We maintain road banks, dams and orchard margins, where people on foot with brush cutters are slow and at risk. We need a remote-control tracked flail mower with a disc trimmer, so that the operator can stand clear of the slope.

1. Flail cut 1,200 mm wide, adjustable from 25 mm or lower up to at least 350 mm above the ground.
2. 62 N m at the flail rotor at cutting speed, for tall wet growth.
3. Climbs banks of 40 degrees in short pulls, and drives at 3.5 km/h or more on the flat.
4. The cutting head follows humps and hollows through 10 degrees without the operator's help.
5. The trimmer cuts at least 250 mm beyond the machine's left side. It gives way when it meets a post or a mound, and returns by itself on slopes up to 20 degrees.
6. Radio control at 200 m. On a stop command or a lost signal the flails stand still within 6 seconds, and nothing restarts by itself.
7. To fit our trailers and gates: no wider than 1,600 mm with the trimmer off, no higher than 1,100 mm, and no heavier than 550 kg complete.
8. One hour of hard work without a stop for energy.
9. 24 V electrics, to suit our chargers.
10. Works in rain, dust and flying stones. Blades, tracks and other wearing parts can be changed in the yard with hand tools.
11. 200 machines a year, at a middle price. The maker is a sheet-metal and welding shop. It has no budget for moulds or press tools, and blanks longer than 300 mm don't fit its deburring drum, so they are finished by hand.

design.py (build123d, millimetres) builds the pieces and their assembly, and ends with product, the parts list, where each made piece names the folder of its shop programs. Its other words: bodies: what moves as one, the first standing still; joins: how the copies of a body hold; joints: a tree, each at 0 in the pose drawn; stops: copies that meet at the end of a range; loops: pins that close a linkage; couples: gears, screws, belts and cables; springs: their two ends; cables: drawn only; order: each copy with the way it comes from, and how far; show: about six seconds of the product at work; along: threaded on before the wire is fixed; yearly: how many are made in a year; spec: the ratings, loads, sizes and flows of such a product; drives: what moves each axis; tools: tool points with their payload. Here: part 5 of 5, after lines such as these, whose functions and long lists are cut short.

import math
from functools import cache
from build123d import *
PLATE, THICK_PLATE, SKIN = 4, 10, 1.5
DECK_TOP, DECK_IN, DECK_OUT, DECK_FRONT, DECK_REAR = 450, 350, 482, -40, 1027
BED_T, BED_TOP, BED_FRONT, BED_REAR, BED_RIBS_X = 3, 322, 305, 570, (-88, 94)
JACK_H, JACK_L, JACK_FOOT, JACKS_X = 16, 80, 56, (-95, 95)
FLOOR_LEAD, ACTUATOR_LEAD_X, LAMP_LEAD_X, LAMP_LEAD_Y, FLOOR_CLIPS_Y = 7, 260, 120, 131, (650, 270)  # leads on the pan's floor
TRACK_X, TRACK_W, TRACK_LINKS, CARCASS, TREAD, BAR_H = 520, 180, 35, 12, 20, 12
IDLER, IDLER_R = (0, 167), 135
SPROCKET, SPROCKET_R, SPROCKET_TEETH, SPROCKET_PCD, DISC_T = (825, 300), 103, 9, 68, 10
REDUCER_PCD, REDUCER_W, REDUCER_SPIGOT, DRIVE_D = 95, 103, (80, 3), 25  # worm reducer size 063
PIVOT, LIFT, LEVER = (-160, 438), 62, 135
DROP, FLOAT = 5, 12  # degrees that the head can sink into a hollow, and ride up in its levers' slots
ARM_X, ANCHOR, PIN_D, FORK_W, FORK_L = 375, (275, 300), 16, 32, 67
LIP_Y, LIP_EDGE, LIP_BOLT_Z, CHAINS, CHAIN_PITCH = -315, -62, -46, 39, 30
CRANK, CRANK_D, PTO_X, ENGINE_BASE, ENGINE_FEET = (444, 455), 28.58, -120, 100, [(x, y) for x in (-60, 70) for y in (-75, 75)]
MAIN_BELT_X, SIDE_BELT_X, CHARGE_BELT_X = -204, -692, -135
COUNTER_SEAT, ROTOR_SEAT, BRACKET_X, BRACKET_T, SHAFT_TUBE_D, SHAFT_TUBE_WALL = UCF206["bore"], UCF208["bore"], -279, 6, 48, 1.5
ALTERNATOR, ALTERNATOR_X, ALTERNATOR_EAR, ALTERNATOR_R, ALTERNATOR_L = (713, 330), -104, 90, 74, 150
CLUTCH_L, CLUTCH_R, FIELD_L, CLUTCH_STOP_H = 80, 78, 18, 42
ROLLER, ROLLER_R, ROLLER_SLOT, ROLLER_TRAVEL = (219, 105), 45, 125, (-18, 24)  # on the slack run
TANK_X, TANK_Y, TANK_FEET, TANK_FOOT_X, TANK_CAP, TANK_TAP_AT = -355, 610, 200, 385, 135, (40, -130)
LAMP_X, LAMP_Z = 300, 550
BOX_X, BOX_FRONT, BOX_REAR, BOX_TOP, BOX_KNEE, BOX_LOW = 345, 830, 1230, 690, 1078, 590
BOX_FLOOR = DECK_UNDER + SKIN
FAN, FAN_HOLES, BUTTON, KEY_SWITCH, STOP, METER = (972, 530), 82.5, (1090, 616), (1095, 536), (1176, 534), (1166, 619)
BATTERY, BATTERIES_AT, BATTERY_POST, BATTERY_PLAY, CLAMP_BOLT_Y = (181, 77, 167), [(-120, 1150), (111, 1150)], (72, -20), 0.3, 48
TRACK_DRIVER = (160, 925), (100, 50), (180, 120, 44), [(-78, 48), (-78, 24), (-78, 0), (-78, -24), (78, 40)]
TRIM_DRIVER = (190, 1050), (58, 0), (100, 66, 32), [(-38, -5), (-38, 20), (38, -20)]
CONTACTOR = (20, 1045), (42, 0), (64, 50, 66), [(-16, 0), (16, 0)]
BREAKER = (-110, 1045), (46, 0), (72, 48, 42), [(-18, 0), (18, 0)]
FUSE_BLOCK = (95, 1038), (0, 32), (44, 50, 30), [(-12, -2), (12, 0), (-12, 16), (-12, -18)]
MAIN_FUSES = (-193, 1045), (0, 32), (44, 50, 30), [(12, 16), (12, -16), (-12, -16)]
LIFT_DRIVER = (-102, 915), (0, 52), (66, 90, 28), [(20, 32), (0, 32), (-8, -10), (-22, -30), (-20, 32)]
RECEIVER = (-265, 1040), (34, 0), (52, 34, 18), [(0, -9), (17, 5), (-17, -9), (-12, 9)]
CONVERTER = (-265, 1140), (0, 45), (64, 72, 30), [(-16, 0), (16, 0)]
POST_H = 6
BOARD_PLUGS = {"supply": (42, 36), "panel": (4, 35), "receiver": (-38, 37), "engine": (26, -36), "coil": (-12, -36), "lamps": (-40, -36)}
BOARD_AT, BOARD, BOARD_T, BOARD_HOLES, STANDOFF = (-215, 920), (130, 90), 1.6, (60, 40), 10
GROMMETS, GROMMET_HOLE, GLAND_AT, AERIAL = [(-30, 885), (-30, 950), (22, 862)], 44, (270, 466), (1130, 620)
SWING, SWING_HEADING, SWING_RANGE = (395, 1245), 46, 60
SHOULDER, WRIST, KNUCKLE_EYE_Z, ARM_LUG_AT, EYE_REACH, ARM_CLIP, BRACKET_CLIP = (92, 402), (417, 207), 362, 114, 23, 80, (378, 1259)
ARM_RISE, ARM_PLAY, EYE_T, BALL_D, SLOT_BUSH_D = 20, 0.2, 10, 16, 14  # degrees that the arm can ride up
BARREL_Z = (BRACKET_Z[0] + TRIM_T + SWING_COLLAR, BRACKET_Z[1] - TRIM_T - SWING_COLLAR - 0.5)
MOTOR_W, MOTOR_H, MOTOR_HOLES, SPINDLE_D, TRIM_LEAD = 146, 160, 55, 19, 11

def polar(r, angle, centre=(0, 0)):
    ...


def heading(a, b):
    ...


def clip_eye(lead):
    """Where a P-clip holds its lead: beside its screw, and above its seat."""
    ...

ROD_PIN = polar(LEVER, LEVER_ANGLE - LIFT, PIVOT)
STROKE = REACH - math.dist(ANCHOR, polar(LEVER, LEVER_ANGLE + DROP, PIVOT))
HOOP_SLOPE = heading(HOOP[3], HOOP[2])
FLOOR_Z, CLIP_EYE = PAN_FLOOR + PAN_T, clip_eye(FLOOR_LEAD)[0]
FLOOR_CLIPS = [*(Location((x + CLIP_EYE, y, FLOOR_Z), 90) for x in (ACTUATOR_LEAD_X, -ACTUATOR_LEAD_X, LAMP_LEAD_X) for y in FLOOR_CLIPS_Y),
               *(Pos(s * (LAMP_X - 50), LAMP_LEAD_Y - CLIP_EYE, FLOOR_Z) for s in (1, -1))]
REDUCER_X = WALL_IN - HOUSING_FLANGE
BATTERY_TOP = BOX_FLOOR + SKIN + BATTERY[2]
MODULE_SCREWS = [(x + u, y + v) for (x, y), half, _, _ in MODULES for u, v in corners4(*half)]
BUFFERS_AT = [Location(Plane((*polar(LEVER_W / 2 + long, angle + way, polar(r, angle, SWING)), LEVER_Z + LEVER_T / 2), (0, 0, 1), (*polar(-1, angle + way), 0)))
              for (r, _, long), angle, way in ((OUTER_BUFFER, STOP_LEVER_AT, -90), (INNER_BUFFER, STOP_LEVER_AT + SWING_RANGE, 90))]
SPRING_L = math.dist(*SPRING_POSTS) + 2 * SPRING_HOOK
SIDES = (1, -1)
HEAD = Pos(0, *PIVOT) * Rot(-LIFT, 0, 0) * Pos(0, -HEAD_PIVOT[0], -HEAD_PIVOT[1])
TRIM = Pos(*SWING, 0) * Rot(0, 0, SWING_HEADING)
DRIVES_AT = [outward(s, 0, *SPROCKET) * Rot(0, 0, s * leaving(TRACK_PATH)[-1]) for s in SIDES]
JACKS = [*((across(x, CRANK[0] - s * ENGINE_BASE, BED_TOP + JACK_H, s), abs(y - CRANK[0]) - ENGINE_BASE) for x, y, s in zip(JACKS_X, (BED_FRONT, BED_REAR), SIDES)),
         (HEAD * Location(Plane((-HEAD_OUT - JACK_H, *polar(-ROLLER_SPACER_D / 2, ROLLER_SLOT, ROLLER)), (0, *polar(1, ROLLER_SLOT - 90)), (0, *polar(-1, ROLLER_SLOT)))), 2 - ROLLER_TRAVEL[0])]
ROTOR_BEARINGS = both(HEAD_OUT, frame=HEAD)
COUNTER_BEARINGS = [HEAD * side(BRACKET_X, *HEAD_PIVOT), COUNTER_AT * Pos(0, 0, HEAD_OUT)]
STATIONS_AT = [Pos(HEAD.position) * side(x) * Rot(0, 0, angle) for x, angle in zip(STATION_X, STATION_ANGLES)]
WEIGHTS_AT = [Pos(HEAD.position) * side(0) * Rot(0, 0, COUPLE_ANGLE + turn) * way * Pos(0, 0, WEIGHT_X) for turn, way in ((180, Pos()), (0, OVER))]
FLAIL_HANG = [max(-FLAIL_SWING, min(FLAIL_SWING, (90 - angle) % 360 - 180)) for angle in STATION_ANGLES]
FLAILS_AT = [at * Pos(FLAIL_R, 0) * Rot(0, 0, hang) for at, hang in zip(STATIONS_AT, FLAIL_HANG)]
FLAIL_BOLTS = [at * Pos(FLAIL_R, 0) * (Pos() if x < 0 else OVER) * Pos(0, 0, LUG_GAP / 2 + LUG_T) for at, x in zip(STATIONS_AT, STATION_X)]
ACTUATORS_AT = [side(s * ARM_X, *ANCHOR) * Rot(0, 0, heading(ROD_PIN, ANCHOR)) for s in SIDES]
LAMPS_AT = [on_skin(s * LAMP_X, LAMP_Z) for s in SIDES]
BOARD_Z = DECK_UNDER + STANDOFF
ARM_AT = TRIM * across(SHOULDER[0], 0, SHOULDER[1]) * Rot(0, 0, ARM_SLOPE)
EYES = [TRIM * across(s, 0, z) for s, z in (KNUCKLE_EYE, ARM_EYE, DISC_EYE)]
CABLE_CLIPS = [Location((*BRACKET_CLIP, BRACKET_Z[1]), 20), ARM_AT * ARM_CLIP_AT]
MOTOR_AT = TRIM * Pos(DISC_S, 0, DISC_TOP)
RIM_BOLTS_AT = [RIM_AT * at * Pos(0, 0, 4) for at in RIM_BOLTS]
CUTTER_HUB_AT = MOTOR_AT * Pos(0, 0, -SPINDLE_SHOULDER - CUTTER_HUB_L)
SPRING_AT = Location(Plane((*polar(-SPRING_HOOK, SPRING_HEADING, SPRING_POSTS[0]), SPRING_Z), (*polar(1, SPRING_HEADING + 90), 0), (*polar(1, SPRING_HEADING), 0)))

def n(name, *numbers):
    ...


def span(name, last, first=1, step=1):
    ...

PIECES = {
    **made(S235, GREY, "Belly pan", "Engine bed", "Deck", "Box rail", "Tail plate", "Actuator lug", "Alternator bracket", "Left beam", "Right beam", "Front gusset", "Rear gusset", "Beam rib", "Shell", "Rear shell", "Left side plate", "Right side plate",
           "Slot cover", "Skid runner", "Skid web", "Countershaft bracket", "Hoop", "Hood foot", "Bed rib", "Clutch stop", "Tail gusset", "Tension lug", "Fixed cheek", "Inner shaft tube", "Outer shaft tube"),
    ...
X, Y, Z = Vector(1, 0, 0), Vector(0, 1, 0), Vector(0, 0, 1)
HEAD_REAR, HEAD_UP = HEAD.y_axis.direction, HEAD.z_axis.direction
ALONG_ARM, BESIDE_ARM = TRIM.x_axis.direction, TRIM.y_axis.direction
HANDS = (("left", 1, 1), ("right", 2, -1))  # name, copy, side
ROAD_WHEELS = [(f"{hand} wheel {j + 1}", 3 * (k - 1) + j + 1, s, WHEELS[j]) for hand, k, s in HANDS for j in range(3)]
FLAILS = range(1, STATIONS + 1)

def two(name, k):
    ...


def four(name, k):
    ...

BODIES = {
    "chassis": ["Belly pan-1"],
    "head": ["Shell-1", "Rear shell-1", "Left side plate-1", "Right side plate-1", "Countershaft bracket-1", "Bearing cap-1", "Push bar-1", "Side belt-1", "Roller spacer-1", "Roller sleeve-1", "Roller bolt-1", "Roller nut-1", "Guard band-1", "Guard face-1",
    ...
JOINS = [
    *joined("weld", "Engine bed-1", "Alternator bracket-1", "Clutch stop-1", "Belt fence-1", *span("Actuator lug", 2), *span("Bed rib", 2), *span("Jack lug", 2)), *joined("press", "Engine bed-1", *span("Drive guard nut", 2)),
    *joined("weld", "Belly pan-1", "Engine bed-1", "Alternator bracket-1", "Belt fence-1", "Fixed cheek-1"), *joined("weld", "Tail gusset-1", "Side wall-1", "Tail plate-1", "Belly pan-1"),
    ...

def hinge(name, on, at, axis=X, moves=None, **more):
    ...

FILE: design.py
# The engine turns anticlockwise as seen from its shaft, so the flails cut upward at the front.
# Set with a spanner, and drawn as clamped: the trimmer's height and tilt (two turnbuckles), and the slots of idlers, engine, alternator and tension roller
JOINTS = [
    hinge("lift", "chassis", (0, *PIVOT), -X, "head", range=[-LIFT - DROP, 0], holds_by=["Actuator-1", "Actuator rod-1"]),
    hinge("rotor", "head", HEAD.position, -X), hinge("countershaft", "head", (BRACKET_X, *PIVOT), -X), hinge("tension roller", "head", (HEAD * Pos(SIDE_BELT_X, *ROLLER)).position),
    *(hinge(f"flail {k}", "rotor", at.position, slack=True) for k, at in zip(FLAILS, FLAILS_AT)),
    hinge("crank", "chassis", (PTO_X, *CRANK), -X), hinge("alternator", "chassis", (ALTERNATOR_X, *ALTERNATOR), -X),
    *(joint for hand, k, s in HANDS for joint in (
        hinge(f"{hand} sprocket", "chassis", (s * TRACK_X, *SPROCKET)), hinge(f"{hand} idler", "chassis", (s * TRACK_X, *IDLER)),
        hinge(f"{hand} actuator", "chassis", (s * ARM_X, *ANCHOR), range=[-3, 3]),
        {"name": f"{hand} rod", "type": "slide", "on": f"{hand} actuator", "moves": f"{hand} rod", "at": [s * ARM_X, *ROD_PIN], "axis": [0, *polar(1, heading(ANCHOR, ROD_PIN))], "range": [-STROKE, 0]})),
    *(hinge(name, "chassis", (s * TRACK_X, *place)) for name, _, s, place in ROAD_WHEELS),
    hinge("trimmer swing", "chassis", (*SWING, sum(BARREL_Z) / 2), Z, "knuckle", range=[0, SWING_RANGE]),
    hinge("trimmer rise", "knuckle", ARM_AT.position, -BESIDE_ARM, "trimmer", range=[0, ARM_RISE], holds_by="load"), hinge("stay", "trimmer", EYES[1].position, -BESIDE_ARM, range=[-30, 30]),
    hinge("cutter", "trimmer", MOTOR_AT.position, -Z),
]


def belted(follows, drive, wheel, driver, belt, **more):
    return {"follows": follows, "drive": drive, "between": [wheel, driver], "belt": belt, **more}


COUPLES = [
    belted("countershaft", "crank", "Countershaft pulley-1", "Clutch-1", "Main belt-1"), belted("rotor", "countershaft", "Rotor pulley-1", "Side pulley-1", "Side belt-1"),
    belted("tension roller", "countershaft", "Tension roller-1", "Side pulley-1", "Side belt-1", crossed=True), belted("alternator", "crank", "Alternator rotor-1", "Charge pulley-1", "Charge belt-1"),
    *(belted(f"{hand} idler", f"{hand} sprocket", f"Idler disc-{k}", f"Sprocket-{k}", f"Track-{k}") for hand, k, _ in HANDS),
    *(belted(name, f"{name.split()[0]} sprocket", f"Wheel dish-{2 * k}", f"Sprocket-{(3 - s) // 2}", f"Track-{(3 - s) // 2}") for name, k, s, _ in ROAD_WHEELS),
]


def put(what, way=None, travel=0, **more):
    names = [what] if isinstance(what, str) else list(what)
    return {"put": names, **({"from": list(way), "travel": travel} if way else {}), **more}


def moves(*legs):
    return [list(leg) for leg in legs]


def group(name, steps, way, travel, **more):
    """What is built aside, then put in."""
    return [{"group": name, "steps": steps}, put(f"@{name}", way, travel, **more)]


def bolted(bolt_names, nut_names, way, length):
    return [put(bolt_names, way, length + 5), put(nut_names, -way, 20)]


def bearings(k):
    return [f"Wheel inner ring-{k}", f"Wheel outer ring-{k}"]


def wheel_steps(k, axle, spacers, out):
    return [put(bearings(2 * k - 1), -out, 70), put(axle, out, 200), put(bearings(2 * k), out, 80), put(spacers[0], -out, 60), put(spacers[1], out, 60)]


def jack_steps(k, away):
    way = JACKS[k - 1][0].z_axis.direction
    return group(f"jack screw {k}", [put(f"Jack screw-{k}"), put(f"Jack nut-{k}", -way, JACK_L)], None, 0, path=moves(way * 55, away * 220))


def chassis_steps(hand, k, out):
    return [put(f"Pivot plate-{k}", Z, 130), put(f"Tension lug-{2 * k - 1}", out, 40), *group(f"{hand} beam", [put(f"{hand.title()} beam-1"), put(f"Tension lug-{2 * k}", -Z, 100)], out, 200),
            put([f"Front gusset-{k}", f"Rear gusset-{k}", *two("Beam rib", k)], out, 180), *group(f"{hand} rail", [put(f"Box rail-{k}"), put(span("Box nut", 3 * k, 3 * k - 2), -Z, 35)], Z, 60)]


def drive_steps(hand, k, out):
    """On the press: the bearing onto the shaft by its inner ring, then into the housing by its outer ring, the housing's flange on a hollow anvil."""
    shaft = [put(f"Drive shaft-{k}"), put([f"Drive inner ring-{k}", f"Drive outer ring-{k}"], out, 70), put(two("Drive key", k), DRIVES_AT[k - 1].x_axis.direction, 15)]
    return [put(f"Axle housing-{k}"), *group(f"{hand} drive shaft", shaft, out, 190)]


def track_steps(hand, k, out):
    steps = [*group(f"{hand} drive", drive_steps(hand, k, out), None, 0, path=moves(-out * 230, Z * 320)),
             put([f"Track gearmotor-{k}", f"Gearmotor output-{k}"], path=moves(-out * 180, Z * 320)), put(four("Housing bolt", k), out, 190),
             put(f"Sprocket hub-{k}", out, 120), put(f"Sprocket-{k}", path=moves(out * 22, Y * 260)), put(four("Sprocket bolt", k), out, 100),
             put(f"End washer-{2 * k + 1}", -out, 20), put(f"End bolt-{2 * k - 1}", -out, 35), put(f"End washer-{2 * k + 2}", out, 80), put(f"End bolt-{2 * k}", out, 95)]
    for j in range(3 * k - 2, 3 * k + 1):
        steps += group(f"road wheel {j}", [put(f"Wheel hub-{j}"), put(f"Wheel dish-{2 * j - 1}", -out, 60), put(f"Wheel dish-{2 * j}", out, 40), *wheel_steps(j, f"Wheel axle-{j}", two("Axle spacer", j), out)], -Z, 130)
        steps += [put(f"Wheel bolt-{2 * j - 1}", -out, 30), put(f"Wheel bolt-{2 * j}", out, 30)]
    return [*steps, *group(f"{hand} idler", [put(f"Idler hub-{k}"), put(f"Idler disc-{k}", out, 50), *wheel_steps(k + 6, f"Idler axle-{k}", two("Idler spacer", k), out)], -Y, 220), put(two("Tension screw", k), -Y, 140),
            put(f"End washer-{k}", -out, 15), put(f"Idler bolt-{2 * k - 1}", -out, 30), put(f"Idler washer-{k}", out, 15), put(f"Idler bolt-{2 * k}", out, 30), put(f"Track-{k}", in_place="wound")]


def flail_steps(k):
    radial, way = STATIONS_AT[k - 1].x_axis.direction, FLAIL_BOLTS[k - 1].z_axis.direction
    blades = [put(f"Flail bush-{k}"), put(f"Straight blade-{k}", X, 15), put(f"Wing blade-{2 * k - 1}", -X, 15), put(f"Wing blade-{2 * k}", X, 15)]
    return [*group(f"flail {k}", blades, radial, 90), *bolted(f"Flail bolt-{k}", f"Flail nut-{k}", way, 45)]


def head_bolt_steps(k, out):
    return [put(two("Bar bolt", k), out, 30), put(two("Bar nut", k), path=moves(-out * 70, -HEAD_UP * 440)), put(four("Bearing bolt", k), path=moves(-out * 70, -HEAD_UP * 290))]


def head_side_steps(hand, k, out):
    return [put(f"Slot cover-{k}", -HEAD_UP, 180), put([f"Rotor bearing-{k}", f"Rotor bearing ring-{k}"], out, 110),
            put(four("Head washer", k), out, 30), put(four("Head nut", k), out, 30), put(f"Rotor set screw-{k}", ROTOR_BEARINGS[k - 1].y_axis.direction, 15),
            *group(f"{hand} skid", [put(f"Skid runner-{k}"), put(f"Skid web-{k}", HEAD_UP, 70)], -HEAD_UP, 80),
            put(two("Skid bolt", k), path=moves(-out * 70, -HEAD_UP * 120)), put(two("Head washer", k + 4), out, 30), put(two("Head nut", k + 4), out, 30)]


def counter_steps(k, out, away):
    return [put([f"Counter bearing-{k}", f"Counter bearing ring-{k}"], out, 30), put(four("Counter bolt", k), path=moves(out * 70, away * 150)), put(four("Counter nut", k), path=moves(-out * 25, away * 150))]


ROTOR_STEPS = [
    put("Rotor tube-1"), *(step for hand, k, s in HANDS for step in group(f"{hand} stub", [put(f"{hand.title()} stub-1"), put(f"End disc-{k}", -X * s, 40)], X * s, 50)),
    *(put(f"Balance weight-{k}", at.x_axis.direction, 60) for k, at in enumerate(WEIGHTS_AT, 1)),
    *(put(two("Lug", k), STATIONS_AT[k - 1].x_axis.direction, 40) for k in FLAILS), *(step for k in FLAILS for step in flail_steps(k)),
]
HEAD_STEPS = [
    put("Shell-1"), put("Rear shell-1", HEAD_REAR, 30), put("Cross tube-1", HEAD_REAR, 60), put("Left side plate-1", X, 30), put("Right side plate-1", -X, 30), put(["Roller lug-1", *span("Guard post", 2)], -X, 30),
    *(step for hand, k, s in HANDS for step in group(f"{hand} lift arm", [put(f"Lift arm-{k}"), put(f"Arm boss-{k}", X * s, 50)], HEAD_REAR, 120)),
    *group("countershaft bracket", [put("Countershaft bracket-1"), put("Inner shaft tube-1", -X, 20)], HEAD_REAR + HEAD_UP, 80), put("Pivot bush-1", X, 50), put("Pivot bush-2", -X, 50),
    put(span("Curtain bolt", CHAINS), -HEAD_REAR, 25), put(span("Curtain chain", CHAINS), HEAD_REAR, 20), put(span("Curtain nut", CHAINS), HEAD_REAR, 20),
    put("Push bar-1", HEAD_UP, 120), *(step for _, k, s in HANDS for step in head_bolt_steps(k, X * s)),
    *group("rotor", ROTOR_STEPS, -HEAD_UP, 420), *(step for hand, k, s in HANDS for step in head_side_steps(hand, k, X * s)), put("Bearing cap-1", X, 45),
    *counter_steps(1, X, HEAD_REAR),
]
ENGINE_STEPS = [
    put(["Engine-1", "Crankshaft-1"]), put("Crank key-1", Y, 15), put("Charge pulley-1", -X, 110), put(["Clutch-1", "Clutch field-1"], -X, 90), put("End washer-7", -X, 15), put("End bolt-5", -X, 30),
]
BELT_STEPS = [
    put("Outer shaft tube-1", -X, 200), *counter_steps(2, -X, HEAD_UP), put("Countershaft-1", -X, 560), *(put(f"Counter set screw-{k}", COUNTER_BEARINGS[k - 1].y_axis.direction, 15) for k in (1, 2)), put([*span("Counter key", 2), "Rotor key-1"], HEAD_REAR, 15),
    put("Countershaft pulley-1", X, 50), put(["Side pulley-1", "Rotor pulley-1"], -X, 50), put(["Main belt-1", "Side belt-1", "Charge belt-1"], in_place="wound"),
    put("Roller spacer-1", -X, 110), put(["Tension roller-1", "Roller sleeve-1"], -X, 90), *bolted("Roller bolt-1", "Roller nut-1", -X, 130), *jack_steps(3, -X),
    *group("belt guard", [put("Guard face-1"), put("Guard band-1", X, 30)], -X, 120), put(span("Guard bolt", 2), -X, 25),
    *group("drive guard", [put("Drive guard-1"), put("Heat shield-1", -X, 20)], None, 0, path=moves(-X * 56, Z * 129, -X * 40, Z * 300)), put(span("Drive guard bolt", 3), Z, 480),
    put("Fuel tank-1", Z, 60), put(span("Tank bolt", 2), Z, 15),
]
BOX_STEPS = [
    put("Box body-1"), put(span("Battery tray", 2), Z, 260), put("Box panel-1", X, 20), put("Box end-1", -X, 20), put(span("Lid ledge", 2), Z, 20), put(span("Lid seal", 2), Z, 20), put([*span("Standoff", 4), *span("Module nut", len(MODULE_SCREWS))], -Z, 15),
    put(n("Lid nut", 1, 2), Y, 15), put(n("Lid nut", 3, 4), -Y, 15), put(span("Grommet", len(GROMMETS)), Z, 15), *bolted("Gland-1", "Gland nut-1", Y, 10), *bolted("Aerial-1", "Aerial nut-1", -X, 16),
    put(["Relay board-1", "Track driver-1", "Trimmer driver-1", "Lift driver-1", "Contactor-1", "Breaker-1", "Fuse block-1", "Main fuses-1", "Receiver-1", "Converter-1", *span("Battery", 2)], Z, 260), put(span("Battery clamp", 2), Z, 260),
    put([*span("Board screw", 4), *span("Module screw", len(MODULE_SCREWS)), *span("Clamp bolt", 4)], Z, 260), put(span("Clamp nut", 4), -Z, 20),
    put("Fan-1", path=moves(-X * 16, Z * 220)), *bolted(span("Fan screw", 4), span("Fan nut", 4), X, 35), put("Air filter-1", path=moves(X * 16, Z * 220)), *bolted(span("Filter screw", 4), span("Filter nut", 4), -X, 10),
    put("Stop guard-1", X, 20), put(["Lamp button-1", "Key switch-1", "Stop button-1", "Voltmeter-1"], X, 60), put(span("Panel nut", 3), -X, 50),
]
HOOD_STEPS = [
    put("Hood skin-1"), put(n("Cover nut", 3, 4), -LAMPS_AT[0].z_axis.direction, 15), *(step for hand, k, s in HANDS for step in (
        *group(f"{hand} hood side", [put(f"Hoop-{k}"), put(f"Mesh side-{k}", -Z, 540), put(f"Hood foot-{2 * k - 1}", (0, *polar(-1, HOOP_SLOPE)), 30), put(f"Hood foot-{2 * k}", -Z, 20)], X * s, 40),)),
    *(step for _, k, s in HANDS for step in (put(f"Side band-{k}", X * s, 30), *bolted(four("Band bolt", k), four("Band nut", k), X * s, 16))),
    *bolted(span("Work lamp", 2), span("Lamp nut", 2), LAMPS_AT[0].z_axis.direction, 16),
]
DISC_STEPS = [
    put("Guard disc-1"), put("Guard rim-1", -Z, 20), put([*span("Disc lug", 2), "Eye lug-2"], Z, 20),
    *(step for k, at in enumerate(RIM_BOLTS_AT, 1) for step in (put(f"Rim chain-{k}", at.z_axis.direction, 20), *bolted(f"Rim bolt-{k}", f"Rim nut-{k}", at.z_axis.direction, 16))),
    put(["Trimmer motor-1", "Motor cap-1", "Trimmer spindle-1"], Z, 70), put(span("Motor bolt", 4), -Z, 25), put("Spindle key-1", ALONG_ARM, 15), put("Cutter hub-1", -Z, 50), put("Cutter-1", -Z, 50), put(span("Cutter bolt", 2), -Z, 25),
    put("Glide cup-1", -Z, 20), put("Cup bolt-1", -Z, 70),
]
KNUCKLE_STEPS = [
    put("Barrel-1"), put("Spring lever-1", -ALONG_ARM, 20), put("Spring post-1", -Z, 45), put("Slotted lug-1", ALONG_ARM, 20), put(span("Knuckle cheek", 2), ALONG_ARM, 20), put("Swing bush-1", -Z, 30), put("Swing bush-2", Z, 30),
]
TRIMMER_STEPS = [
    put("Trimmer bracket-1"), put("Bracket foot-1", -X, 70), put("Spring post-2", Z, 45),
    *(step for k, (buffer_name, at) in enumerate(zip(("Outer buffer-1", "Inner buffer-1"), BUFFERS_AT), 1) for step in (put(f"Stop lug-{k}", at.z_axis.direction, 70), put(buffer_name, at.z_axis.direction, 15))),
    *group("knuckle", KNUCKLE_STEPS, ALONG_ARM, 190), put("Swing pin-1", Z, 120), put("Swing clip-1", -X, 25),
    put("Return spring-1", Y, 60), put("Cable clip-1", Z, 15), put("Bracket clip screw-1", Z, 15),
    *group("arm", [put("Trimmer arm-1"), put("Eye lug-1", -ARM_AT.y_axis.direction, 20), put("Shoulder boss-1", BESIDE_ARM, 40), put("Shoulder sleeve-1", BESIDE_ARM, 40), put("Arm sleeve-1", ARM_AT.x_axis.direction, 40),
                   put("Cable clip-2", ARM_AT.y_axis.direction, 15), put("Clip screw-1", ARM_AT.y_axis.direction, 15)], ALONG_ARM, 70),
    *group("disc", DISC_STEPS, None, 0, path=moves(-Z * 45, ALONG_ARM * 300)), *bolted(span("Arm bolt", 2), span("Arm nut", 2), -BESIDE_ARM, 60),
    put("Slot bush-1", -BESIDE_ARM, 40), put(["Turnbuckle-1", *two("Turnbuckle ball", 1)], -BESIDE_ARM, 40), put(["Turnbuckle-2", *two("Turnbuckle ball", 2)], BESIDE_ARM, 40),
    *bolted([*span("Eye bolt", 2), "Middle eye bolt-1"], span("Eye nut", 3), -BESIDE_ARM, 40),
]
ORDER = [
    put("Belly pan-1"), put(n("Cover nut", 1, 2), Y, 15), put("Side wall-1", X, 30), put("Side wall-2", -X, 30), put("Tail plate-1", Y, 20), put("Tail gusset-1", -Z, 60), put("Fixed cheek-1", -Y, 30),
    *group("engine bed", [put("Engine bed-1"), put(span("Bed rib", 2), -Z, 180), put(span("Drive guard nut", 2), -Z, 180), put(["Clutch stop-1", *span("Jack lug", 2), *span("Actuator lug", 2)], Z, 70)], Z, 300),
    put(["Alternator bracket-1", "Belt fence-1"], Z, 310),
    *(step for hand, k, s in HANDS for step in chassis_steps(hand, k, X * s)), put("Deck-1", Z, 60), *group("right deck", [put("Deck-2"), put([*span("Tank nut", 2), "Drive guard nut-3"], -Z, 15)], Z, 60),
    put(span("Floor screw", len(FLOOR_CLIPS)), -Z, 80), put(span("Floor clip", len(FLOOR_CLIPS)), Z, 320), put(span("Floor nut", len(FLOOR_CLIPS)), Z, 320),
    *(step for hand, k, s in HANDS for step in track_steps(hand, k, X * s)),
    put(["Alternator-1", "Alternator rotor-1"], path=moves(X * 50, Z * 230)), put(span("Alternator bolt", 2), path=moves(-X * 70, Z * 230)),
    *(step for _, k, s in HANDS for step in (put([f"Actuator-{k}", f"Actuator rod-{k}"], path=moves(-Y * 50, Z * 15, -Y * 480)), put(f"Actuator pin-{2 * k - 1}", path=moves(-X * s * 60, Z * 220)), put(f"Actuator clip-{2 * k - 1}", -Y, 25))),
    *jack_steps(1, Z), *jack_steps(2, Z), *group("engine", ENGINE_STEPS, Z, 200), put(span("Engine bolt", 4), -Z, 200),
    *group("head", HEAD_STEPS, -Y, 300),
    *(step for _, k, s in HANDS for step in (put(f"Pivot shim-{k}", Z, 90), put(f"Trunnion-{k}", X * s, 70), put(four("Trunnion bolt", k), X * s, 25), put(f"Actuator pin-{2 * k}", -X * s, 45), put(f"Actuator clip-{2 * k}", -HEAD_UP, 25))),
    *(step for hand, k, s in HANDS for step in group(f"{hand} prop screw", [put(f"Prop screw-{k}"), put(f"Prop nut-{k}", -X * s, 40)], X * s, 90)),
    *BELT_STEPS, *group("electrical box", BOX_STEPS, Z, 60), put(span("Box bolt", 3), path=moves(Z * 15, -X * 40, Z * 260)), put(span("Box bolt", 6, 4), Z, 260), put("Box lid-1", Z, 60), put(n("Lid screw", 1, 2), -Y, 15), put(n("Lid screw", 3, 4), Y, 15),
    *group("hood", HOOD_STEPS, None, 0, path=moves((0, *polar(45, HOOP_SLOPE)), Z * 400)), *(put(four("Hood bolt", k), path=moves(Z * 22, X * s * 200)) for _, k, s in HANDS), put(span("Hood nut", 8), -Z, 20),
    *group("belt cover", [put("Belt cheek-1"), put("Belt cover-1", -X, 30)], X, 90), put(n("Cover bolt", 1, 2), -Y, 20), put(n("Cover bolt", 3, 4), LAMPS_AT[0].z_axis.direction, 20),
    *group("trimmer", TRIMMER_STEPS, Y, 120), put(span("Bracket bolt", 4), X, 30),
    put(n("Bracket nut", 1, 3), path=moves(-X * 22, -Z * 150)), put(n("Bracket nut", 2, 4), path=moves(-X * 22, -Z * 6, -X * 170, -Z * 150)),
    put(n("Foot bolt", 1, 3), path=moves(-Y * 30, -Z * 120)), put("Foot bolt-2", path=moves(-Y * 30, Z * 300)), put(span("Foot nut", 3), path=moves(Y * 18, -Z * 8, -X * 170, -Z * 120)),
]


def cable(d, *corners, finish="black rubber", ends_on="chassis"):
    """A lead through corners, each bent to 3.5 diameters."""
    points = [Vector(corner) for corner in corners]
    ways = [(b - a).normalized() for a, b in zip(points, points[1:])]
    through = [["chassis", points[0], ways[0]]]
    for corner, before, after in zip(points[1:], ways, ways[1:]):
        back = 3.5 * d * math.tan(math.radians(before.get_angle(after) / 2))
        through += [["chassis", corner - before * back, before], ["chassis", corner + after * back, after]]
    through.append([ends_on, points[-1], ways[-1]])
    return laid(d, finish, through)


def laid(d, finish, through):
    return {"d": d, "finish": finish, "through": [[body, [round(k, 2) for k in at], [round(k, 4) for k in way]] for body, at, way in through]}


def post(unit, k):
    (x, y), _, case, posts = unit
    return Vector(x + posts[k][0], y + posts[k][1], BOX_FLOOR + case[2] + POST_H)


def pole(battery, s):
    """A battery's plus (s = -1) or minus (s = 1) post."""
    return Vector(*BATTERIES_AT[battery], BATTERY_TOP + POST_H) + Vector(s * BATTERY_POST[0], BATTERY_POST[1])


def plug(name):
    return Vector(*BOARD_AT, BOARD_Z + BOARD_T) + Vector(*BOARD_PLUGS[name])


def level(point, z):
    return Vector(point.X, point.Y, z)


def arch(a, b, z):
    """Up from a, across at z and down to b."""
    return [a, level(a, z), level(b, z), b]


def grommet(k, x, y, z):
    return Vector(GROMMETS[k][0] + x, GROMMETS[k][1] + y, z)


def behind(place, depth=42):
    """The way to the terminals of a device in the panel."""
    return [Vector(BOX_X - depth - 40, *place), Vector(BOX_X - depth, *place)]


LUG = Z * -1  # a ring lug leaves its post sideways
RED_LEAD = "red plastic"
MOTOR_LEADS = [Vector(s * (REDUCER_X - REDUCER_W / 2 - 50), SPROCKET[0] - 150, SPROCKET[1] - 63) for s in SIDES]
ACTUATOR_LEADS = [(at * Pos(-56, 50, -30 * s)).position for at, s in zip(ACTUATORS_AT, SIDES)]
ON_FLOOR = FLOOR_Z + clip_eye(FLOOR_LEAD)[1]
LAMP_LEADS = [[(LAMP_LEAD_X, LAMP_LEAD_Y, ON_FLOOR), (s * LAMP_X, LAMP_LEAD_Y, ON_FLOOR), (s * LAMP_X, LAMP_LEAD_Y, (at * Pos(0, 0, -51)).position.Z), (at * Pos(0, 0, -16)).position] for at, s in zip(LAMPS_AT, SIDES)]
EARTH = Vector(55, CRANK[0] + 105, BED_TOP + 50)  # two studs on the crankcase
ALTERNATOR_BACK = ALTERNATOR_X + ALTERNATOR_L
CLIPS_AT = [at * Pos(0, *clip_eye(TRIM_LEAD)) for at in CABLE_CLIPS]
TANK_TAP = Vector(TANK_X, TANK_Y, DECK_TOP - 30) + Vector(*TANK_TAP_AT)
HEAVY_LEAD = 12

#   24 V battery: two 12 V 20 Ah batteries in series. The 28 V 150 A alternator feeds them over its own 200 A fuse, ahead of the breaker, so that a trip never takes the battery off it.
#     50 mm2 leads; minus is earthed to the engine, and the engine to the alternator. Rated draw: tracks 2 x 50 A, trimmer 40 A, the rest 8 A.
#   24 V drives: over the 300 A breaker and the 400 A contactor to the track driver (2 x 60 A, 2 x 150 A peak); from there over fuses of 60 A to the trimmer driver, 30 A to the lift driver and 15 A to the converter.
#   24 V board, 5 A: over a 10 A fuse beside the battery. Key switch and stop button in series feed every relay coil, the clutch, the fan, the meter and the 5 V switching regulator.
#   13.8 V 10 A: the converter, whose two-core lead to the board carries its minus; for throttle servo, fuel valve and starter solenoid.
#   12 V 150 A: the lower battery, for the starter. 5 V 0.1 A: the receiver.
# Loads
#   Track motors with Hall and temperature sensors and brakes: track driver, one 14 mm lead each. Trimmer motor with Hall sensors: trimmer driver, orange lead.
#   Actuators with their limit switches: one channel of the lift driver each, limited to 10 A, 7 mm leads. Lamps: the lamp button.
#   Contactor coil: K2, through the stop button's second contact. Ignition: K3. Clutch, 2 A: K4. Starter solenoid: K5, only while K4 is off.
#   Receiver: its aerial outside the steel box, the relays' inputs, signal leads to the three drivers, and one into the engine's loom for the throttle.
#   K1 arms the machine on a push of the transmitter's reset button, and holds itself. The stop button, the key or a lost signal drops it, and with it K2 to K5 until the next reset:
#     the contactor opens, the track brakes close, the ignition is earthed, and the clutch's brake stops the rotor in under 5 s.
CABLES = [
    cable(HEAVY_LEAD, *arch(pole(0, 1), pole(1, -1), 666)),
    cable(HEAVY_LEAD, pole(0, -1) + LUG - Y * 7, pole(0, -1) + LUG - Y * 50, level(post(BREAKER, 0), 560), post(BREAKER, 0), finish=RED_LEAD),
    cable(HEAVY_LEAD, *arch(post(BREAKER, 1), post(CONTACTOR, 0), 564), finish=RED_LEAD),
    cable(HEAVY_LEAD, *arch(post(CONTACTOR, 1), post(TRACK_DRIVER, 0), 564), finish=RED_LEAD),
    cable(HEAVY_LEAD, pole(1, 1) + LUG - Y * 7, pole(1, 1) + LUG - Y * 60, level(post(TRACK_DRIVER, 1), 590), post(TRACK_DRIVER, 1)),
    cable(10, pole(1, 1) + Vector(-5, -5), pole(1, 1) + Vector(-70, -65), grommet(2, 7, 0, 580), grommet(2, 7, 0, 385), (75, 790, 385), (75, 680, EARTH.Z), EARTH + Y * 60, EARTH),
    cable(10, (ALTERNATOR_BACK, ALTERNATOR[0] - 15, 305), (100, ALTERNATOR[0] - 15, 305), (100, 650, EARTH.Z), EARTH + Vector(25, 50), EARTH + X * 25),
    cable(10, post(BREAKER, 0) + LUG - X * 5, post(BREAKER, 0) + Vector(-25, 0, -1), post(MAIN_FUSES, 0) + X * 5, finish=RED_LEAD),
    cable(10, *arch(post(MAIN_FUSES, 1), grommet(1, 11, 0, 350), 580), (130, 860, 350), (130, ALTERNATOR[0] + 30, 350), (ALTERNATOR_BACK, ALTERNATOR[0] + 30, 350), finish=RED_LEAD),
    cable(8, post(CONTACTOR, 1) + LUG + X * 5, level(post(FUSE_BLOCK, 0), post(CONTACTOR, 1).Z - 1), post(FUSE_BLOCK, 0), finish=RED_LEAD),
    cable(6, *arch(post(FUSE_BLOCK, 1), post(TRIM_DRIVER, 0), 510), finish=RED_LEAD),
    cable(6, pole(1, 1) + LUG + X * 7, pole(1, 1) + LUG + X * 45, (220, 1090, 570), level(post(TRIM_DRIVER, 1), 530), post(TRIM_DRIVER, 1)),
    cable(5, post(FUSE_BLOCK, 2), level(post(FUSE_BLOCK, 2), 505), (50, 1090, 505), (-215, 1090, 505), level(post(CONVERTER, 1), 505), post(CONVERTER, 1), finish=RED_LEAD),
    cable(5, post(FUSE_BLOCK, 3), level(post(FUSE_BLOCK, 3), 503), (30, 1000, 503), (-50, 990, 503), level(post(LIFT_DRIVER, 0), 503), post(LIFT_DRIVER, 0), finish=RED_LEAD),
    cable(5, post(TRACK_DRIVER, 1) + LUG - X * 7, (45, 949, 497), (20, 920, 500), (-70, 920, 503), level(post(LIFT_DRIVER, 1), 503), post(LIFT_DRIVER, 1)),
    cable(5, *arch(post(MAIN_FUSES, 2), plug("supply"), 505), finish=RED_LEAD),
    cable(5, post(LIFT_DRIVER, 1) + LUG + Y * 5, post(LIFT_DRIVER, 1) + Vector(-20, 28, 8), level(plug("supply") + X * 5, 486), plug("supply") + X * 5),
    *(cable(14, *arch(post(TRACK_DRIVER, 1 + k), grommet(1, -6, 8 * s, MOTOR_LEADS[0].Z), 552), (s * 180, 840, MOTOR_LEADS[0].Z), MOTOR_LEADS[k - 1] - X * s * 120, MOTOR_LEADS[k - 1]) for _, k, s in HANDS),
    cable(10, pole(1, -1) + LUG - Y * 7, pole(1, -1) + LUG - Y * 60, grommet(2, -7, 0, 585), grommet(2, -7, 0, 412), (15, 790, 412), (90, 710, CRANK[1] - 25), (90, CRANK[0] + 173, CRANK[1] - 25), finish=RED_LEAD),
    cable(9, *arch(plug("engine"), grommet(0, -2, -10, 412), 545), (-32, 790, 412), (40, 765, 455), (170, 740, 450), (170, *polar(230, -20, (CRANK[0], CRANK[1] + 22))), (170, *polar(150, -20, (CRANK[0], CRANK[1] + 22)))),
    cable(5, *arch(plug("engine") + X * 10, grommet(0, 8, 10, 425), 533), (-80, 800, 425), (-90, 700, 470), (-90, 580, 480), (-156, 580, 480), (-156, *polar(CLUTCH_R - 4, 15, CRANK))),  # clutch
    cable(5, post(CONVERTER, 0), level(post(CONVERTER, 0), 545), (-250, 900, 545), level(plug("engine") - X * 8, 545), plug("engine") + Vector(-8, 0, 12)),
    *(cable(FLOOR_LEAD, *arch(post(LIFT_DRIVER, 1 + k), grommet(0, *place, 190), z), (s * 200, 840, ON_FLOOR), (s * ACTUATOR_LEAD_X, 770, ON_FLOOR), (s * ACTUATOR_LEAD_X, lead.Y, ON_FLOOR), (s * ACTUATOR_LEAD_X, lead.Y, lead.Z), lead, ends_on=f"{hand} actuator")
      for (hand, k, s), lead, place, z in zip(HANDS, ACTUATOR_LEADS, ((-3, 2), (-12, 0)), (520, 508))),
    cable(FLOOR_LEAD, *arch(plug("lamps"), grommet(0, 10, -4, 230), 562), (LAMP_LEAD_X, 760, ON_FLOOR), *LAMP_LEADS[0]),
    cable(FLOOR_LEAD, Vector(LAMP_LEADS[1][0]) + Y * 26, *LAMP_LEADS[1]),
    cable(5, *arch(plug("receiver"), post(RECEIVER, 0), 500)),
    cable(4, post(RECEIVER, 1), level(post(RECEIVER, 1), 546), (-160, 996, 546), (200, 996, 535), level(post(TRACK_DRIVER, 4), 535), post(TRACK_DRIVER, 4)),
    cable(3, *arch(post(RECEIVER, 1) + X * 4, post(LIFT_DRIVER, 4), 515)),
    cable(3, *arch(post(RECEIVER, 2), plug("engine") - X * 13, 508)),
    cable(3, post(RECEIVER, 3), level(post(RECEIVER, 3), 500), (-300, 1070, 560), (-300, *AERIAL), (16 - BOX_X, *AERIAL)),
    cable(4, post(TRACK_DRIVER, 4) + LUG + Y * 7, level(post(TRIM_DRIVER, 2), 505), post(TRIM_DRIVER, 2)),
    cable(4, plug("coil"), level(plug("coil"), 530), (-150, 985, 600), (220, 1020, 600), (250, 1100, STOP[1] + 6), *behind((STOP[0], STOP[1] + 6))),
    cable(4, *behind((STOP[0], STOP[1] - 6))[::-1], (260, 1095, 490), (20, 1095, 480), (20, 1070, 480)),
    cable(5, plug("panel") - X * 7, level(plug("panel") - X * 7, 585), (-150, 1010, 585), (200, 1010, 575), *behind(KEY_SWITCH)),
    cable(5, *behind((KEY_SWITCH[0] + 6, KEY_SWITCH[1]))[::-1], *behind((STOP[0] - 5, STOP[1]))),
    cable(4, plug("panel") - X * 2, level(plug("panel") - X * 2, 615), (-150, 1020, 635), (180, 1050, 640), *behind(BUTTON)),
    cable(4, plug("panel") + X * 3, level(plug("panel") + X * 3, 612), (200, FAN[0], 620), *behind(FAN, SKIN + 25)),
    cable(4, plug("panel") + X * 8, level(plug("panel") + X * 8, 600), (-150, 1000, 615), (-100, 1085, 660), (230, 1100, 660), *behind(METER, 24)),
    laid(TRIM_LEAD, "#f4632a plastic", [("chassis", (225, 1083, 465), Y), ("chassis", (GLAND_AT[0], BOX_REAR - 20, GLAND_AT[1]), Y), ("chassis", (GLAND_AT[0], BOX_REAR + 25, GLAND_AT[1]), Y),
                                ("chassis", CLIPS_AT[0].position, CLIPS_AT[0].x_axis.direction), ("knuckle", (TRIM * Pos(SHOULDER[0] - 10, 10, 448)).position, (TRIM * Rot(0, 12, -5)).x_axis.direction),
                                ("trimmer", CLIPS_AT[1].position, CLIPS_AT[1].x_axis.direction), ("trimmer", (MOTOR_AT * Pos(-MOTOR_W / 2 - 18, 0, MOTOR_H - 46)).position, ALONG_ARM)]),
    cable(9, TANK_TAP, TANK_TAP - Z * 35, (TANK_TAP.X, 190, TANK_TAP.Z - 35), (TANK_TAP.X, 190, 575), (150, 190, 575), (150, CRANK[0] - 200, 575)),  # fuel hose, round the front and clear of the silencer
]

product = {
    "name": "Remote-control tracked flail mower, 1200 mm, with disc trimmer",
    "yearly": 200,
    "pieces": PIECES,
    "bodies": BODIES,
    "joins": JOINS,
    "joints": JOINTS,
    "loops": [*({"between": [f"{hand} rod", "head"], "at": [s * ARM_X, *ROD_PIN], "axis": [1, 0, 0]} for hand, _, s in HANDS),
              {"between": ["knuckle", "stay"], "type": "slot", "at": list(EYES[0].position), "axis": list(BESIDE_ARM), "along": list(ALONG_ARM)}],
    "couples": COUPLES,
    "stops": [{"joint": "trimmer swing", "at": 0, "between": ["Spring lever-1", "Outer buffer-1"]}, {"joint": "trimmer swing", "at": SWING_RANGE, "between": ["Spring lever-1", "Inner buffer-1"]},
              *({"joint": "trimmer rise", "at": end, "between": ["Slot bush-1", "Slotted lug-1"]} for end in (0, ARM_RISE))],
    # the spring holds the trimmer out on slopes to 27 degrees; across steeper ones it swings partly back, until the spring balances it
    "springs": [{"copy": "Return spring-1", "from": ["knuckle", list(SPRING_AT.position)], "to": ["chassis", list((SPRING_AT * Pos(0, 0, SPRING_L)).position)]}],

    "drives": [
        {"joint": "crank", "by": ["Engine-1", "Crankshaft-1"], "rated": 48, "peak": 52, "speed": 21600},
        {"joint": "cutter", "by": ["Trimmer motor-1", "Trimmer spindle-1"], "rated": 2.4, "peak": 4.8, "speed": 18000},
        # 3.18 N m x 30 x 0.75, and three times that for a short climb; 100 rpm is 3.9 km/h
        *({"joint": f"{hand} sprocket", "by": [f"Track gearmotor-{k}", f"Gearmotor output-{k}"], "rated": 72, "peak": 215, "speed": 600, "brake": True} for hand, k, _ in HANDS),
        *({"joint": f"{hand} rod", "by": [f"Actuator-{k}", f"Actuator rod-{k}"], "rated": 6000, "peak": 6000, "speed": 10, "brake": True} for hand, k, _ in HANDS),
    ],
    "tools": [{"on": "Rotor tube-1", "at": list(HEAD.position), "payload_kg": 0}, {"on": "Cutter-1", "at": list(CUTTER_HUB_AT.position), "payload_kg": 0}],
    "cables": CABLES,
    "order": ORDER,
    "show": [
        {"move": {"crank": 720, "cutter": 720, **{f"flail {k}": -hang for k, hang in zip(FLAILS, FLAIL_HANG)}}, "seconds": 1, "steady": True},
        {"move": {"crank": 1800, "cutter": 1800, "lift": -LIFT}, "seconds": 1.5, "steady": True},
        {"move": {"crank": 3240, "cutter": 3240, "left sprocket": 480, "right sprocket": 480, "trimmer swing": SWING_RANGE, "trimmer rise": ARM_RISE / 2}, "seconds": 2, "steady": True},
        {"move": {"crank": 4320, "cutter": 4320, "left sprocket": 720, "right sprocket": 240, "lift": 0, "trimmer swing": 0, "trimmer rise": 0}, "seconds": 1.5, "steady": True},
    ],
    "spec": {
        "grams": 458000,
        "size": [None, None, 1000], "volts": 24,
        "loads": [{"joint": "rotor", "newton_metres": 62}, *({"joint": f"{hand} sprocket", "newton_metres": 160} for hand, _, _ in HANDS)],
    },
}
